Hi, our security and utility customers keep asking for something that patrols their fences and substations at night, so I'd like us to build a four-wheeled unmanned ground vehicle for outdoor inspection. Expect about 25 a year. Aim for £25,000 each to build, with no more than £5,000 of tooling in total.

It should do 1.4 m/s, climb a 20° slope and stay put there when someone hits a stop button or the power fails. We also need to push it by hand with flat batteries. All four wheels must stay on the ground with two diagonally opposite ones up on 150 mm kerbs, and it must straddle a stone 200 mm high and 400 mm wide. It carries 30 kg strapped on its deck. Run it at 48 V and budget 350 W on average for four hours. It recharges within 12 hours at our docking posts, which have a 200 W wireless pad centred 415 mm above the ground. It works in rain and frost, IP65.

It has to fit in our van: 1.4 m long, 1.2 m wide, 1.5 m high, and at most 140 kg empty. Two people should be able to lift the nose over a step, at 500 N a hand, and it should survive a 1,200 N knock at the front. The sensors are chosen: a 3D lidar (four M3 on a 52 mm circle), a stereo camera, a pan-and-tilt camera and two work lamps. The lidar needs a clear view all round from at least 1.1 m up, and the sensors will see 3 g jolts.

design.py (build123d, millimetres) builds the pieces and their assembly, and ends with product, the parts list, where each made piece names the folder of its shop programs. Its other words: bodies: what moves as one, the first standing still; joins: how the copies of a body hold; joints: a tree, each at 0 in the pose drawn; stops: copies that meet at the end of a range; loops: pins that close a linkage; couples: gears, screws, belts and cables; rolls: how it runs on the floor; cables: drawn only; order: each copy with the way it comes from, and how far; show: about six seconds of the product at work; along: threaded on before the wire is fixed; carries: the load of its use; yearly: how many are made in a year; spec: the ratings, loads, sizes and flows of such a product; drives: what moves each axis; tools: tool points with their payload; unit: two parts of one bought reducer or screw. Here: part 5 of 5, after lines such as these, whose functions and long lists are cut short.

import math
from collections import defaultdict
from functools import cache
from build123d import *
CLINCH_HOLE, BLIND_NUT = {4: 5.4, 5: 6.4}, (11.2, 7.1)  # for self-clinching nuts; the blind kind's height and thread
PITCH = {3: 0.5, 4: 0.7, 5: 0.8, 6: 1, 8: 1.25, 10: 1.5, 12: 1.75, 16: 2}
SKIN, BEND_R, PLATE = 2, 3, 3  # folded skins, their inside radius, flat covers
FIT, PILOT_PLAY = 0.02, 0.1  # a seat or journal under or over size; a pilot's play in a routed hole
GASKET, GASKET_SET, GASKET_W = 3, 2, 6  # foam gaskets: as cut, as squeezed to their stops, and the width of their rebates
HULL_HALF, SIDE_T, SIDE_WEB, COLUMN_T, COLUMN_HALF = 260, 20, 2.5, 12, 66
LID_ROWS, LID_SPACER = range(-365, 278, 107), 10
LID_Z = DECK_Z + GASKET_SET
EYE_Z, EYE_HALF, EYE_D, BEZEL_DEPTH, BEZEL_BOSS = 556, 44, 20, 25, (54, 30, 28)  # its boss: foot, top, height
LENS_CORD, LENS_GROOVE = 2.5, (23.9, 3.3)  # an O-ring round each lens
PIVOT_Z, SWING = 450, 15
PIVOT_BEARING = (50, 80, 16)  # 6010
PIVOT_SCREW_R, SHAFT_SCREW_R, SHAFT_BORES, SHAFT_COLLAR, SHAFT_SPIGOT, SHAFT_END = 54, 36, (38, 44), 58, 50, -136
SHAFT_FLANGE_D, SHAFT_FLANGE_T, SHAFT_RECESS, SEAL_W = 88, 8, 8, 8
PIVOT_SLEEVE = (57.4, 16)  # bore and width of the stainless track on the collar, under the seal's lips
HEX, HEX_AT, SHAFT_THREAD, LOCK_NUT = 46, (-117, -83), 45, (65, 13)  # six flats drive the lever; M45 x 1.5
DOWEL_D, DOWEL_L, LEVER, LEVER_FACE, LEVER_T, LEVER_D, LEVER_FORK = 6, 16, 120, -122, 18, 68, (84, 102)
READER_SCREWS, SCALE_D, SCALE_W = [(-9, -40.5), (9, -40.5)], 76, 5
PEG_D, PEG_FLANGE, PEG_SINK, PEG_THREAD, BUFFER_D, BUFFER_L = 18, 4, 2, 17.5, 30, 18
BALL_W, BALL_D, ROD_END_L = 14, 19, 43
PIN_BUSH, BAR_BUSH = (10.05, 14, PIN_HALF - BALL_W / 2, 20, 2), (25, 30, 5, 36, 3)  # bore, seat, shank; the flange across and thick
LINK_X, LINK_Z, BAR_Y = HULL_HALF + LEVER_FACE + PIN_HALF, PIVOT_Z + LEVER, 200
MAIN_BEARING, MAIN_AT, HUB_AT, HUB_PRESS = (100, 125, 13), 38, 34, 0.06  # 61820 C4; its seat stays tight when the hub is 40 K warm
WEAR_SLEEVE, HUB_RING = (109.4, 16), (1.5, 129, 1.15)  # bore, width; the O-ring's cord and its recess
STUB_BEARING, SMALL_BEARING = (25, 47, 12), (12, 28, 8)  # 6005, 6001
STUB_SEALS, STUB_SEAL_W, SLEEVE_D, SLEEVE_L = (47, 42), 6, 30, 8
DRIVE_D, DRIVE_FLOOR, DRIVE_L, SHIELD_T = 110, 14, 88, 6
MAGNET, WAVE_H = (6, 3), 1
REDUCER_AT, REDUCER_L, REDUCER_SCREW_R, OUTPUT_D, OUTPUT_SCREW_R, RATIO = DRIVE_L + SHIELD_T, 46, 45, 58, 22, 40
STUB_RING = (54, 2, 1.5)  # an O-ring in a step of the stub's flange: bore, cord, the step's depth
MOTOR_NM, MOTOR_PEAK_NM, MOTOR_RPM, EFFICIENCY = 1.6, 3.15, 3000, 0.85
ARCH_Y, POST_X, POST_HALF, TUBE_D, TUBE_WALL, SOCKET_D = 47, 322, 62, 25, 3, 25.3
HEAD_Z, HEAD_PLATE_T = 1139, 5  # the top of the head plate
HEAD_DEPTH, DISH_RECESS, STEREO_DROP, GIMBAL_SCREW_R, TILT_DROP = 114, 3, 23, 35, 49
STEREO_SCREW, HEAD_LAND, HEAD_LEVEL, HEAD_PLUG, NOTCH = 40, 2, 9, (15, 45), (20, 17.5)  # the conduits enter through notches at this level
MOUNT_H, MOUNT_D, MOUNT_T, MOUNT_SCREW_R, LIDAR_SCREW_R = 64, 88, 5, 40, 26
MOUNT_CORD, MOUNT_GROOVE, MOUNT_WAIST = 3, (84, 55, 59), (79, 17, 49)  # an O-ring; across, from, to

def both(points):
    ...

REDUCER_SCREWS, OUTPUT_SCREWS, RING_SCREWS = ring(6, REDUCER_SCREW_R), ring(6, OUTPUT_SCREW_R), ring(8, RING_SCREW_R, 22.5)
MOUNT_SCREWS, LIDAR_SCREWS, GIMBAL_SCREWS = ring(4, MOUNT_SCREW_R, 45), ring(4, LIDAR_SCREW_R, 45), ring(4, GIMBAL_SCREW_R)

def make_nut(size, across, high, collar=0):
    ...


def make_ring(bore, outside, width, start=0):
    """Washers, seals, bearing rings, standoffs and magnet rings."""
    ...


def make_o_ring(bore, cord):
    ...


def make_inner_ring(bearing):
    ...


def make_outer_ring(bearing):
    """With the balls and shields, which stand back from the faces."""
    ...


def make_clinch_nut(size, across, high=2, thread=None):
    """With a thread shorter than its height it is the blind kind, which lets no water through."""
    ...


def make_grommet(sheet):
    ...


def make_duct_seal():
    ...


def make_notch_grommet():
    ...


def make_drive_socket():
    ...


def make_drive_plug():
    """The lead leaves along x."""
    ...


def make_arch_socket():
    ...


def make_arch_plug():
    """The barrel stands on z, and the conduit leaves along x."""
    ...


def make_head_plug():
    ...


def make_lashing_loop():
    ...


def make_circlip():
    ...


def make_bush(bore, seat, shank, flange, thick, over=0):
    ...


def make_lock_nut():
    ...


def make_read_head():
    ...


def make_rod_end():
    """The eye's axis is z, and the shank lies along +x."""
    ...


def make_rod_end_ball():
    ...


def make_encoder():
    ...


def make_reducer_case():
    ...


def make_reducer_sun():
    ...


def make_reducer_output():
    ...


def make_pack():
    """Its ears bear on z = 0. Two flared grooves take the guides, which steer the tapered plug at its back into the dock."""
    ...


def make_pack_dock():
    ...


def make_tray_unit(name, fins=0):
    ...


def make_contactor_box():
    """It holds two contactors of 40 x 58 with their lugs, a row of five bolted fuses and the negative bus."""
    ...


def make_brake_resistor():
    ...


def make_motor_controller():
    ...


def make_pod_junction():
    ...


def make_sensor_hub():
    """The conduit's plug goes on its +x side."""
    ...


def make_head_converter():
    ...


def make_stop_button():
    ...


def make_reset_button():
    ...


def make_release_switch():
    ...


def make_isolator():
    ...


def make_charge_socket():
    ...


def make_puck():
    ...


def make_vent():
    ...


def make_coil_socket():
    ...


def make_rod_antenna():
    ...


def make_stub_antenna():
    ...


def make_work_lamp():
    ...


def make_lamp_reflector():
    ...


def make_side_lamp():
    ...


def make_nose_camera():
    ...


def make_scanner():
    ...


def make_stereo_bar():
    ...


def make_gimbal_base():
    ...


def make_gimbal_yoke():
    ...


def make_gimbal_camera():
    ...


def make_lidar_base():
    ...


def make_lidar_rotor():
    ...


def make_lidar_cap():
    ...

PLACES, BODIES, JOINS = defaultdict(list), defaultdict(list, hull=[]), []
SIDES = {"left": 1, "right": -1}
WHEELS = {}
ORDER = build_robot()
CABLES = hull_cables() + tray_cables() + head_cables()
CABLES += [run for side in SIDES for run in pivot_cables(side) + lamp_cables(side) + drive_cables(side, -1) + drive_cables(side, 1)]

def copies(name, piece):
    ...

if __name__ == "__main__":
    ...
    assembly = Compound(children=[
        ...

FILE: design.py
        *copies("Reducer case", make_reducer_case()),  # Reducer case
        *copies("Reducer sun", make_reducer_sun()),  # Reducer sun
        *copies("Reducer output", make_reducer_output()),  # Reducer output
        *copies("Motor encoder", make_encoder()),  # Motor encoder
        *copies("Main bearing inner ring", make_inner_ring(MAIN_BEARING)),  # Main bearing inner ring
        *copies("Main bearing outer ring", make_outer_ring(MAIN_BEARING)),  # Main bearing outer ring
        *copies("Pivot bearing inner ring", make_inner_ring(PIVOT_BEARING)),  # Pivot bearing inner ring
        *copies("Pivot bearing outer ring", make_outer_ring(PIVOT_BEARING)),  # Pivot bearing outer ring
        *copies("Wheel seal", make_ring(DRIVE_D, 130, SEAL_W)),  # Wheel seal
        *copies("Pivot seal", make_ring(SHAFT_COLLAR, 72, SEAL_W)),  # Pivot seal
        *copies("Tyre-side seal", make_ring(SLEEVE_D, STUB_SEALS[0] + 0.1, STUB_SEAL_W)),  # Tyre-side seal
        *copies("Hull-side seal", make_ring(SLEEVE_D, STUB_SEALS[1] + 0.1, STUB_SEAL_W)),  # Hull-side seal
        *copies("Wear sleeve", make_ring(WEAR_SLEEVE[0], DRIVE_D, WEAR_SLEEVE[1])),  # Wear sleeve
        *copies("Pivot sleeve", make_ring(PIVOT_SLEEVE[0], SHAFT_COLLAR, PIVOT_SLEEVE[1])),  # Pivot sleeve
        *copies("Stub O-ring", make_o_ring(*STUB_RING[:2])),  # Stub O-ring
        *copies("Hub O-ring", make_o_ring(MAIN_BEARING[1], HUB_RING[0])),  # Hub O-ring
        *copies("Lens O-ring", make_o_ring(EYE_D, LENS_CORD)),  # Lens O-ring
        *copies("Mount O-ring", make_o_ring(MOUNT_GROOVE[0], MOUNT_CORD)),  # Mount O-ring
        *copies("Lock nut", make_lock_nut()),  # Lock nut
        *copies("Encoder ring", make_ring(LEVER_D, SCALE_D, SCALE_W)),  # Encoder ring
        *copies("Read head", make_read_head()),  # Read head
        *copies("Buffer", make_ring(PEG_D, BUFFER_D, BUFFER_L)),  # Buffer
        *copies("Bar bush", make_bush(*BAR_BUSH, over=2 * FIT)),  # Bar bush
        *copies("Pin bush", make_bush(*PIN_BUSH)),  # Pin bush
        *copies("Circlip", make_circlip()),  # Circlip
        *copies("Wave spring", make_ring(22, SMALL_BEARING[1] - 0.2, WAVE_H)),  # Wave spring
        *copies("Blind nut M4", make_clinch_nut(4, 7.95, *BLIND_NUT)),  # Blind nut M4
        *copies("Blind nut M5", make_clinch_nut(5, 8.75, *BLIND_NUT)),  # Blind nut M5
        *copies("Lid spacer", make_ring(5.3, LID_SPACER, GASKET_SET)),  # Lid spacer
        *copies("Rod end", make_rod_end()),  # Rod end
        *copies("Rod end ball", make_rod_end_ball()),  # Rod end ball
        *copies("Battery pack", make_pack()),  # Battery pack
        *copies("Pack dock", make_pack_dock()),  # Pack dock
        *copies("Motor controller", make_motor_controller()),  # Motor controller
        *copies("Pod junction", make_pod_junction()),  # Pod junction
        *copies("Computer", make_tray_unit("Computer", 15)),  # Computer
        *copies("Inertial unit", make_tray_unit("Inertial unit")),  # Inertial unit
        *copies("Contactor box", make_contactor_box()),  # Contactor box
        *copies("Safety relay", make_tray_unit("Safety relay")),  # Safety relay
        *copies("Converter 24 V", make_tray_unit("Converter 24 V", 6)),  # Converter 24 V
        *copies("Converter 12 V", make_tray_unit("Converter 12 V", 6)),  # Converter 12 V
        *copies("Ethernet switch", make_tray_unit("Ethernet switch")),  # Ethernet switch
        *copies("Radio", make_tray_unit("Radio")),  # Radio
        *copies("Buffer battery", make_tray_unit("Buffer battery")),  # Buffer battery
        *copies("Brake chopper", make_tray_unit("Brake chopper")),  # Brake chopper
        *copies("Brake resistor", make_brake_resistor()),  # Brake resistor
        *copies("Stop button", make_stop_button()),  # Stop button
        *copies("Reset button", make_reset_button()),  # Reset button
        *copies("Release switch", make_release_switch()),  # Release switch
        *copies("Isolator", make_isolator()),  # Isolator
        *copies("Charge socket", make_charge_socket()),  # Charge socket
        *copies("Arch socket", make_arch_socket()),  # Arch socket
        *copies("Arch plug", make_arch_plug()),  # Arch plug
        *copies("Head plug", make_head_plug()),  # Head plug
        *copies("Drive socket", make_drive_socket()),  # Drive socket
        *copies("Drive plug", make_drive_plug()),  # Drive plug
        *copies("Lashing loop", make_lashing_loop()),  # Lashing loop
        *copies("Grommet", make_grommet(SKIN)),  # Grommet
        *copies("Panel grommet", make_grommet(PLATE)),  # Panel grommet
        *copies("Duct seal", make_duct_seal()),  # Duct seal
        *copies("Notch grommet", make_notch_grommet()),  # Notch grommet
        *copies("Panel nut", make_nut(22, 27, 5)),  # Panel nut
        *copies("Satellite antenna", make_puck()),  # Satellite antenna
        *copies("Rod antenna", make_rod_antenna()),  # Rod antenna
        *copies("Stub antenna", make_stub_antenna()),  # Stub antenna
        *copies("Vent", make_vent()),  # Vent
        *copies("Charging coil", make_ring(60, 130, 6)),  # Charging coil
        *copies("Coil socket", make_coil_socket()),  # Coil socket
        *copies("Work lamp", make_work_lamp()),  # Work lamp
        *copies("Lamp reflector", make_lamp_reflector()),  # Lamp reflector
        *copies("Side lamp", make_side_lamp()),  # Side lamp
        *copies("Nose camera", make_nose_camera()),  # Nose camera
        *copies("Scanner", make_scanner()),  # Scanner
        *copies("Stereo bar", make_stereo_bar()),  # Stereo bar
        *copies("Sensor hub", make_sensor_hub()),  # Sensor hub
        *copies("Head converter", make_head_converter()),  # Head converter
        *copies("Gimbal base", make_gimbal_base()),  # Gimbal base
        *copies("Gimbal yoke", make_gimbal_yoke()),  # Gimbal yoke
        *copies("Gimbal camera", make_gimbal_camera()),  # Gimbal camera
        *copies("Lidar base", make_lidar_base()),  # Lidar base
        *copies("Lidar window", make_ring(74, 80, 30, 23)),  # Lidar window
        *copies("Lidar cap", make_lidar_cap()),  # Lidar cap
        *copies("Lidar rotor", make_lidar_rotor()),  # Lidar rotor
    ])

# ---------------------------------------------------------------- product

MILLED, SHEET, NYLON = "aluminium 6061-T6", "aluminium 5052-H32", "PA12"
STEEL, STAINLESS, ACETAL = "alloy steel 42CrMo4", "stainless steel 303", "acetal (POM)"
ORANGE, GREY, BLACK, BLACK_PLASTIC = "#e8501a paint", "#41454c paint", "#222427 paint", "#26282b plastic"
MADE = {
    (MILLED, GREY): ["Outer frame", "Cheek frame left", "Cheek frame right"],
    (MILLED, BLACK): ["Inner frame", "Side frame left", "Side frame right", "Bumper", "Bumper wing left", "Bumper wing right", "Hatch", "Handle bar",
                      "Hub", "Rim ring", "Outrigger", "Post", "Strut", "Motor housing", "Bearing carrier", "Stop block"],
    (MILLED, "aluminium"): ["Seam bar", "Seam tie", "Floor tie", "Handle cleat", "Cross beam", "Pivot housing", "Pivot cap", "Outer spacer",
                            "Inner spacer", "End shield", "Lidar mount", "Lid rib", "Floor strip"],
    ("aluminium 7075-T6", "aluminium"): ["Lever", "Averaging bar"],
    (SHEET, ORANGE): ["Top skin", "Pod skin", "Pod floor", "Sill cover"],
    (SHEET, BLACK): ["Belly", "Deck lid", "Cheek panel", "Face plate", "Side panel", "Leg cover", "Head plate"],
    (SHEET, "aluminium"): ["Bulkhead", "Tray", "Floor ledge", "Beam shim"],
    (NYLON, BLACK_PLASTIC): ["Nose box", "Camera bezel", "Handle stand", "Handle end", "Strip bezel", "Leg cap", "Duct cover", "Lamp hood", "Drum",
                             "Elbow", "Shoulder", "Lower shell", "Upper shell", "Pack rail", "Dropout block"],
    (NYLON, "#b5182e plastic"): ["Tip block"],
    (STEEL, "zinc steel"): ["Pivot shaft", "Stub axle", "Rotor shaft", "Stop peg"],
    (STAINLESS, "stainless steel"): ["Bar sleeve", "Seal sleeve"],
    (ACETAL, BLACK_PLASTIC): ["Pack guide"],
    ("foam", "black rubber"): ["Lid gasket", "Panel gasket", "Hatch gasket", "Face gasket", "Head gasket"],  # closed-cell EPDM sponge
    ("FR4", "green plastic"): ["Power board", "Control board"],
}
# Machine screws have a patch of locking and sealing compound. What gets wet is stainless A4; class 12.9 steel stays in the dry
STANDARD = {
    "blackened stainless steel": {"Skin screw": "ISO7380 M5x12", "Panel screw": "ISO7380 M4x10", "Cap screw": "ISO7380 M4x14",
                                  "Strip screw": "ISO7380 M4x16", "Block screw": "ISO7380 M4x25", "Cross screw": "ISO7380 M5x35",
                                  "Frame screw": "ISO4762 M5x25", "Rail screw": "TAPPING 4.2x38"},
    "blackened steel": {"Frame screw short": "ISO4762 M5x12", "Shaft screw": "ISO4762 M8x20", "Peg screw": "ISO4762 M10x25",
                        "Pin screw": "ISO4762 M10x50", "Reducer screw": "ISO4762 M4x20", "Brake screw": "ISO4762 M3x25",
                        "Board screw": "ISO4762 M3x8"},
    "stainless steel": {"Bright screw": "ISO7380 M4x10", "Cover screw": "ISO7380 M4x14", "Hatch screw": "ISO7380 M4x20",
                        "Bumper screw": "ISO7380 M5x16", "Rim screw": "ISO7380 M5x20", "Flange screw": "ISO7380 M6x25",
                        "Encoder screw": "ISO4762 M3x10", "Drive screw": "ISO4762 M6x16", "Hub screw": "ISO4762 M6x20",
                        "Foot screw": "ISO4762 M6x30", "Handle screw": "ISO4762 M6x40", "Long screw M10": "ISO4762 M10x40",
                        "Face screw": "TAPPING 3.5x16", "Tapping screw": "TAPPING 4.2x16", "Long tapping screw": "TAPPING 4.2x19",
                        "Stud nut": "ISO10511 M4", "Bar nut": "ISO7040 M10", "Axle nut": "ISO7040 M16", "Shoulder washer": "ISO7089 M5",
                        "Handle washer": "ISO7089 M6", "Pin washer": "ISO7089 M10", "Axle washer": "ISO7089 M16", "Link nut": "ISO4035 M10",
                        "Link rod": "ROD M10x150", "Thin nut M8": "ISO4035 M8", "Thin nut M12": "ISO4035 M12x1.5",
                        "Thin nut M16": "ISO4035 M16x1.5", "Clinch nut": "CLINCH M4", "Clinch stud": "STUD M4x12", "Standoff": "STANDOFF M3x12",
                        "Dowel": "ISO2338 6x16", "Tie dowel": "ISO2338 4x12", "Encoder magnet": "MAGNET 6x3",
                        "Small bearing inner ring": "BEARING 6001", "Small bearing outer ring": "BEARING 6001"},
    "black plastic": {"Chin gland": "GLAND M12", "Sealing washer": "NYLON M4"},
    "black rubber": {"Hub O-ring": "ORING 125x1.5", "Stub O-ring": "ORING 54x2", "Lens O-ring": "ORING 20x2.5", "Mount O-ring": "ORING 84x3"},
}


def thread(male, d, start, end, at=((0, 0),), pitch=None):
    return [{"male": male, "d": d, "pitch": pitch or PITCH[d], "from": [x, y, start], "to": [x, y, end]} for x, y in at]


def unit(name, grams, finish="black plastic", threads=None, **more):
    return {"bought": name, "grams": grams, "finish": finish, **({"threads": threads} if threads else {}), **more}


MOTOR = "frameless brushless motor 48 V 500 W, 80 x 42, with Hall sensors and thermistor"
REDUCER = f"two-stage planetary reducer {RATIO}:1, floating flange output with dowel holes, 110 Nm peak"
BRAKE = "spring-applied brake 24 V 9 W 2 Nm"
ROD_END = "rod end SI 10, M10 female"
WORK_LAMP = "flush-mount LED work lamp 24 V 20 W"
GIMBAL = "gimbal camera with pan and tilt servo motors 12 V 4 W, IP65"
LIDAR = "3D lidar with its rotor motor 24 V 16 W, IP68"
BOUGHT = {
    "Tyre": unit("knobby tubeless ATV tyre 16 x 6-6", 2400, "black rubber", material="rubber NR"),
    "Tyre valve": unit("screw-in tyre valve M8", 10, "brass", thread(True, 8, 0, -9)),
    "Motor stator": unit(MOTOR, 520, "copper"), "Motor rotor": unit(MOTOR, 220, "steel"),
    "Brake": unit(BRAKE, 260, "steel"), "Brake disc": unit(BRAKE, 35, "steel"),
    "Reducer case": unit(REDUCER, 780, "steel"), "Reducer sun": unit(REDUCER, 35, "steel"),
    "Reducer output": unit(REDUCER, 480, "steel", thread(False, 6, REDUCER_L, REDUCER_L - 14, OUTPUT_SCREWS)),
    "Motor encoder": unit("12-bit on-axis magnetic encoder 5 V, potted, IP67", 15),
    "Main bearing inner ring": unit("sealed ball bearing 61820 C4", 120, "steel"),  # the hub's press fit takes up its greater clearance
    "Main bearing outer ring": unit("sealed ball bearing 61820 C4", 190, "steel"),
    "Stub bearing inner ring": unit("sealed ball bearing 6005-2RS", 28, "steel"),
    "Stub bearing outer ring": unit("sealed ball bearing 6005-2RS", 52, "steel"),
    "Pivot bearing inner ring": unit("sealed ball bearing 6010", 90, "steel"),
    "Pivot bearing outer ring": unit("sealed ball bearing 6010", 170, "steel"),
    "Wheel seal": unit("double-lip shaft seal 110 x 130 x 8", 45, "black rubber", material="rubber NBR"),
    "Pivot seal": unit("double-lip shaft seal 58 x 72 x 8", 20, "black rubber", material="rubber NBR"),
    "Tyre-side seal": unit("double-lip shaft seal 30 x 47 x 6", 11, "black rubber", material="rubber NBR"),
    "Hull-side seal": unit("double-lip shaft seal 30 x 42 x 6", 8, "black rubber", material="rubber NBR"),
    "Wear sleeve": unit("thin-walled stainless wear sleeve 109.4 x 110 x 16", 13, "stainless steel"),
    "Pivot sleeve": unit("thin-walled stainless wear sleeve 57.4 x 58 x 16", 7, "stainless steel"),
    "Hub washer": unit("bonded sealing washer M6, 6.7 x 11 x 1, stainless", 0.5, "stainless steel"),
    "Hub dowel": unit("diamond locating pin 6 x 16, hardened stainless, shank m6, lands f7", 3, "stainless steel"),
    "Beam dowel": unit("pull dowel ISO 8735 8 x 35 with an M5 thread and a vent flat", 12, "stainless steel"),
    "Lock nut": unit("self-locking bearing nut KMK9", 130, "steel", thread(False, SHAFT_THREAD, 0, LOCK_NUT[1], pitch=1.5)),
    "Encoder ring": unit("magnetic encoder ring 68 x 76 x 5", 25, "steel"), "Read head": unit("absolute magnetic read head 5 V", 10),
    "Buffer": unit("polyurethane spring sleeve 18 x 30 x 18, 90 Shore A", 10, "black rubber", material="TPU"),
    "Bar bush": unit("flanged sintered bronze bush 25 x 30 x 8", 19, "bronze"),
    "Pin bush": unit("hardened flanged bush 10 x 14 x 10", 8, "blackened steel"),
    "Circlip": unit("light external circlip 100 x 2, spring steel", 16, "steel", flexible=True),
    "Wave spring": unit("bearing preload wave spring 22 x 27.8, 80 N", 1, "steel", flexible=True),  # drawn flat at its fitted height
    "Blind nut M4": unit("blind self-clinching nut B-M4", 2, "stainless steel", thread(False, 4, -0.9, BLIND_NUT[1])),
    "Blind nut M5": unit("blind self-clinching nut B-M5", 2, "stainless steel", thread(False, 5, -0.9, BLIND_NUT[1])),
    "Lid spacer": unit("spacer washer 5.3 x 10 x 2", 1, "stainless steel"),
    "Rod end": unit(ROD_END, 60, "zinc steel", [{"male": False, "d": 10, "pitch": 1.5, "from": [ROD_END_L, 0, 0], "to": [ROD_END_L - 20, 0, 0]}]),
    "Rod end ball": unit(ROD_END, 16, "steel"),
    "Battery pack": unit("LiFePO4 battery pack 48 V 20 Ah in a hard case with a folding handle; protection board with shunt, thermistor and CAN, "
                         "switch and 40 A fuse", 8500, "#24508c plastic"),
    "Pack dock": unit("blind-mate battery socket 60 V 60 A, two poles and two CAN contacts", 30),
    "Motor controller": unit("brushless motor controller 48 V 30 A with CAN and through terminals for the brake", 220, "aluminium"),
    "Pod junction": unit("harness junction block 48 V 60 A", 90),
    "Computer": unit("fanless GPU computer 12 V 40 W", 1200, "aluminium"),
    "Inertial unit": unit("inertial measuring unit 5 V", 40, "#e07a1f plastic"),
    "Contactor box": unit("distribution box with two 100 A contactors in series (coils 24 V 3 W, mirror contacts), "
                          "negative bus and five fuses", 1300),
    "Brake chopper": unit("brake chopper (shunt regulator) 48 V 30 A, set to 57 V, with inputs for thermal switches", 150, "aluminium"),
    "Brake resistor": unit("flat aluminium-housed brake resistor 4.7 ohm 300 W, with a thermal switch", 320, "aluminium"),
    "Safety relay": unit("two-channel safety relay 24 V with monitored reset, contactor feedback and radio stop receiver", 200, "yellow plastic"),
    "Buffer battery": unit("buffer battery 24 V 1.1 Ah with its charger, protection board, thermistor and 3 A fuse", 260),
    "Converter 24 V": unit("DC-DC converter 48 V to 24 V 200 W", 320, "aluminium"),
    "Converter 12 V": unit("DC-DC converter 48 V to 12 V 120 W", 300, "aluminium"),
    "Ethernet switch": unit("5-port Ethernet switch 12 V 3 W", 110), "Radio": unit("mesh radio and satellite receiver 12 V 10 W", 150),
    "Stop button": unit("emergency stop button 22 mm, three NC contacts, IP67", 60, "red plastic", thread(True, 22, 0, -16, pitch=1.5)),
    "Reset button": unit("push button 22 mm, one NO contact, IP67", 25, "blue plastic", thread(True, 22, 0, -16, pitch=1.5)),
    "Release switch": unit("spring-return key switch 22 mm, one NO and two NC contacts, IP67", 45, "chrome", thread(True, 22, 0, -16, pitch=1.5)),
    "Isolator": unit("two-pole battery isolator 48 V 100 A, IP67", 120, "red plastic", thread(True, 22, 0, -16, pitch=1.5)),
    "Charge socket": unit("keyed charge socket 58 V 15 A with cap, IP67", 40, threads=thread(True, 22, 0, -16, pitch=1.5)),
    "Arch socket": unit("keyed push-pull panel socket M16, 8 poles, IP68", 16, threads=thread(True, 16, 0, -14, pitch=1.5)),
    "Arch plug": unit("keyed push-pull plug, angled, 8 poles, IP68", 24), "Head plug": unit("keyed push-pull plug, straight, 8 poles, IP68", 16),
    "Drive socket": unit("keyed push-pull hybrid socket 24 mm, three 30 A and 8 signal poles, IP68", 20),
    "Drive plug": unit("keyed push-pull hybrid plug 26 mm, angled and overmoulded, three 30 A and 8 signal poles, IP68", 50),
    "Lashing loop": unit("stainless footman loop for 20 mm webbing", 15, "stainless steel"),
    "Grommet": unit("sealing grommet 4 x 10 for 2 mm sheet", 1, "black rubber", material="rubber EPDM"),
    "Panel grommet": unit("sealing grommet 4 x 10 for 3 mm sheet", 1, "black rubber", material="rubber EPDM"),
    "Duct seal": unit("split two-way cable grommet 20 mm", 2, "black rubber", material="rubber EPDM"),
    "Notch grommet": unit("split square cable grommet for a 12 mm conduit", 2, "black rubber", material="rubber EPDM"),
    "Panel nut": unit("panel nut M22 x 1.5", 8, threads=thread(False, 22, 0, 5, pitch=1.5)),
    "Satellite antenna": unit("satellite puck antenna, M12 stud", 90, threads=thread(True, 12, 0, -14, pitch=1.5)),
    "Rod antenna": unit("rod antenna with a spring base, on an N-type bulkhead", 180, threads=thread(True, 16, 0, -16, pitch=1.5)),
    "Stub antenna": unit("hinged stub antenna, M12 bulkhead", 20, threads=thread(True, 12, 0, -12, pitch=1.5)),
    "Vent": unit("membrane vent M12 x 1.5", 4, threads=thread(True, 12, 0, -10, pitch=1.5)),
    "Charging coil": unit("wireless charging receiver, coil and rectifier, 55 V 200 W", 180, "copper"),
    "Coil socket": unit("two-pole bulkhead plug M8 60 V 6 A", 12, "brass", thread(True, 8, 0, -12)),
    "Work lamp": unit(WORK_LAMP, 420, BLACK), "Lamp reflector": unit(WORK_LAMP, 40, "chrome"),
    "Side lamp": unit("LED strip lamp 24 V 6 W", 50, "#d8dbe0 plastic"),
    "Nose camera": unit("stereo camera 5 V 2 W, with sealed lenses", 90, "aluminium"), "Scanner": unit("planar laser scanner 5 V 2 W, IP65", 170),
    "Stereo bar": unit("stereo depth camera 5 V 2 W, IP65", 230, "#6b7078 paint", thread(False, 4, 0, 9, both([(STEREO_SCREW, 0)]))),
    "Sensor hub": unit("sensor interface box 24 V, Ethernet and USB, IP67", 50),
    "Head converter": unit("DC-DC converter 24 V to 12 V 15 W", 35, "aluminium"),
    "Gimbal base": unit(GIMBAL, 55), "Gimbal yoke": unit(GIMBAL, 35), "Gimbal camera": unit(GIMBAL, 50),
    "Lidar base": unit(LIDAR, 170, "aluminium", thread(False, 3, 0, 8, LIDAR_SCREWS)), "Lidar window": unit(LIDAR, 30, "#15171c plastic"),
    "Lidar cap": unit(LIDAR, 110, "aluminium"), "Lidar rotor": unit(LIDAR, 140),
}
PIECES = {name: {"folder": name.lower().replace(" ", "_"), "material": material, "finish": finish}
          for (material, finish), names in MADE.items() for name in names}
PIECES |= {name: {"bought": size, "finish": finish} for finish, row in STANDARD.items() for name, size in row.items()} | BOUGHT

X_AXIS = [1, 0, 0]
JOINTS = [
    *[{"name": f"{side} rocker", "type": "hinge", "on": "hull", "moves": f"{side} pod", "at": [s * HULL_HALF, 0, PIVOT_Z], "axis": X_AXIS,
       "range": [-SWING, SWING], "holds_by": "load"} for side, s in SIDES.items()],
    {"name": "averaging", "type": "hinge", "on": "hull", "moves": "averaging bar", "at": [0, BAR_Y, LINK_Z], "axis": [0, 0, 1]},
    *[{"name": f"{side} ball", "type": "ball", "on": f"{side} pod", "moves": f"{side} link", "at": [s * LINK_X, 0, LINK_Z], "axis": [0, 1, 0]}
      for side, s in SIDES.items()],
    *[{"name": f"{name} {part}", "type": "hinge", "on": w["pod"], "moves": f"{name} {part}", "at": w["at"], "axis": X_AXIS}
      for name, w in WHEELS.items() for part in ("wheel", "rotor")],
    {"name": "pan", "type": "hinge", "on": "hull", "moves": "camera yoke", "at": [0, ARCH_Y, HEAD_Z - HEAD_DEPTH - 10], "axis": [0, 0, 1],
     "range": [-170, 170]},
    {"name": "tilt", "type": "hinge", "on": "camera yoke", "moves": "camera", "at": [0, ARCH_Y, HEAD_Z + DISH_RECESS - HEAD_DEPTH - TILT_DROP],
     "axis": X_AXIS, "range": [-20, 90]},
    {"name": "scan", "type": "hinge", "on": "hull", "moves": "lidar rotor", "at": [0, ARCH_Y, HEAD_Z + MOUNT_H + 18], "axis": [0, 0, 1]},
]

product = {
    "name": "Four-wheeled rocker rover with sensor arch",
    "yearly": 25,
    "pieces": PIECES,
    "bodies": BODIES,
    "joins": JOINS,
    "joints": JOINTS,
    "stops": [{"joint": f"{side} rocker", "at": e * SWING, "between": [f"Stop block-{k + 1}", f"Buffer-{2 * k + 1 + (e * s > 0)}"]}
              for k, (side, s) in enumerate(SIDES.items()) for e in (-1, 1)],
    "loops": [{"between": [f"{side} link", "averaging bar"], "at": [s * LINK_X, BAR_Y, LINK_Z], "type": "ball"} for side, s in SIDES.items()],
    "couples": [{"follows": f"{name} rotor", "drive": f"{name} wheel", "ratio": RATIO, "between": w["gears"], "unit": True}
                for name, w in WHEELS.items()],
    "drives": [
        *[{"joint": f"{name} wheel", "by": w["motor"], "rated": int(MOTOR_NM * RATIO * EFFICIENCY), "peak": int(MOTOR_PEAK_NM * RATIO * EFFICIENCY),
           "speed": MOTOR_RPM * 6 // RATIO, "brake": True} for name, w in WHEELS.items()],
        {"joint": "pan", "by": ["Gimbal base-1", "Gimbal yoke-1"], "rated": 0.1, "peak": 0.3, "speed": 60},
        {"joint": "tilt", "by": ["Gimbal yoke-1", "Gimbal camera-1"], "rated": 0.1, "peak": 0.3, "speed": 60},
        {"joint": "scan", "by": ["Lidar base-1", "Lidar rotor-1"], "rated": 0.02, "peak": 0.05, "speed": 3600},
    ],
    "rolls": {"along": [0, -1, 0], "wheels": [[f"{name} wheel", w["tyre"]] for name, w in WHEELS.items()]},
    "tools": [{"on": "Deck lid-1", "at": [0, 0, LID_Z + SKIN], "payload_kg": 30}],
    "carries": [{"on": ["Deck lid-1"], "newtons": 300}],
    # Rails
    #   48 V battery   two packs in parallel, 40 A fuse each; 6 mm2 pairs through the pivots to the isolator, 10 mm2 on to the contactor box
    #   48 V traction  two contactors in series, 42 A rated, 80 A peak; from the box a 6 mm2 pair and a 40 A fuse to each pod's junction block
    #   48 V braking   30 A fuse in the box, on the motors' side of the contactors, to the chopper. When cold or full packs take no charge it
    #                  holds the bus at 57 V on two resistors of 4.7 ohm: 1380 W for a stop, 600 W down a slope, taken at 1.2 m/s if steep
    #   48 V service   15 A fuse in the box, to the power board: fuses of both converters, of the charging receiver and of the precharge
    #   48 V charge    the tail's socket, through a 20 A fuse in the box; the chargers end at 55 V
    #   24 V, 8 A      converter, to the control board alone, and from there by quick fuses: each pod's lamps 2 A, head 2 A, safety relay 3 A,
    #                  the buffer battery's charger 1 A, logic 1 A
    #   24 V safe      from the safety relay: both contactors' coils, the precharge relay's coil and the brakes
    #   24 V release   buffer battery, through the tail's key switch while it is held, and through both stop buttons: the brakes alone, 1.5 A
    #   12 V, 10 A     converter: computer, Ethernet switch and radio, each by a lead of 1.5 mm2
    #   12 V, 1.2 A    head converter: gimbal
    #   5 V, 1 A       control board: inertial unit, read heads
    # Drivers and inputs
    #   wheel motors   one 30 A controller each, in the pod; phases, Hall sensors and brake in the orange cable, plugged at both ends
    #   brakes         a high-side switch on the control board, through the pods' signal cables; they close when the safety relay drops
    #   encoders       motor encoders to their controllers by a thin plugged lead; the pivots' read heads to the control board
    #   controllers    CAN from the control board, in the pod's signal cable with the brakes' and lamps' 24 V
    #   packs          charge, current, temperature and trips by CAN, from each dock to its pod's junction block
    #   stop           lid and tail buttons, the key switch and the radio stop (stub antennas) to the safety relay, which drops both contactors;
    #                  either button also breaks the release. A hot resistor shuts the chopper off, and at 59 V the control board stops the rover
    #   start          the reset button makes the safety relay if both mirror contacts show open, and the first contactor closes; the control
    #                  board precharges the traction bus through 10 ohm, which holds 97% against 7 W of idle draw, and closes the second at 90%
    #   head           24 V up the right conduit, Ethernet up the left one, to the hubs; from these lidar, stereo camera and the gimbal's data
    #   nose           camera and scanner by USB from the computer; rod and satellite antennas to the radio
    # Each cable is drawn as one sheath with all its cores, without its small plugs, its ties and the slack for lifting the lid
    "cables": CABLES,
    "order": ORDER,
    "show": [
        {"light": True, "seconds": 0.5},
        {"move": {"roll": 900, "pan": 60, "scan": 720}, "seconds": 2},
        {"move": {"left rocker": 10, "tilt": 45, "scan": 1080}, "seconds": 1},
        {"move": {"left rocker": -10, "pan": -120, "scan": 1440}, "seconds": 1.5},
        {"move": {"left rocker": 0, "pan": 0, "tilt": 0, "roll": 0, "scan": 2160}, "seconds": 1.5},
    ],
    "spec": {
        "grams": 110000, "volts": 48, "watts": 350, "run_hours": 4, "ip": 65,
        "loads": [{"on": "Bumper-1", "newtons": 1200, "way": [0, 1, 0]}, {"on": "Handle bar-1", "newtons": 500, "way": [0, 0, 1]},
                  {"joint": "left rocker", "newton_metres": 600}],
    },
}
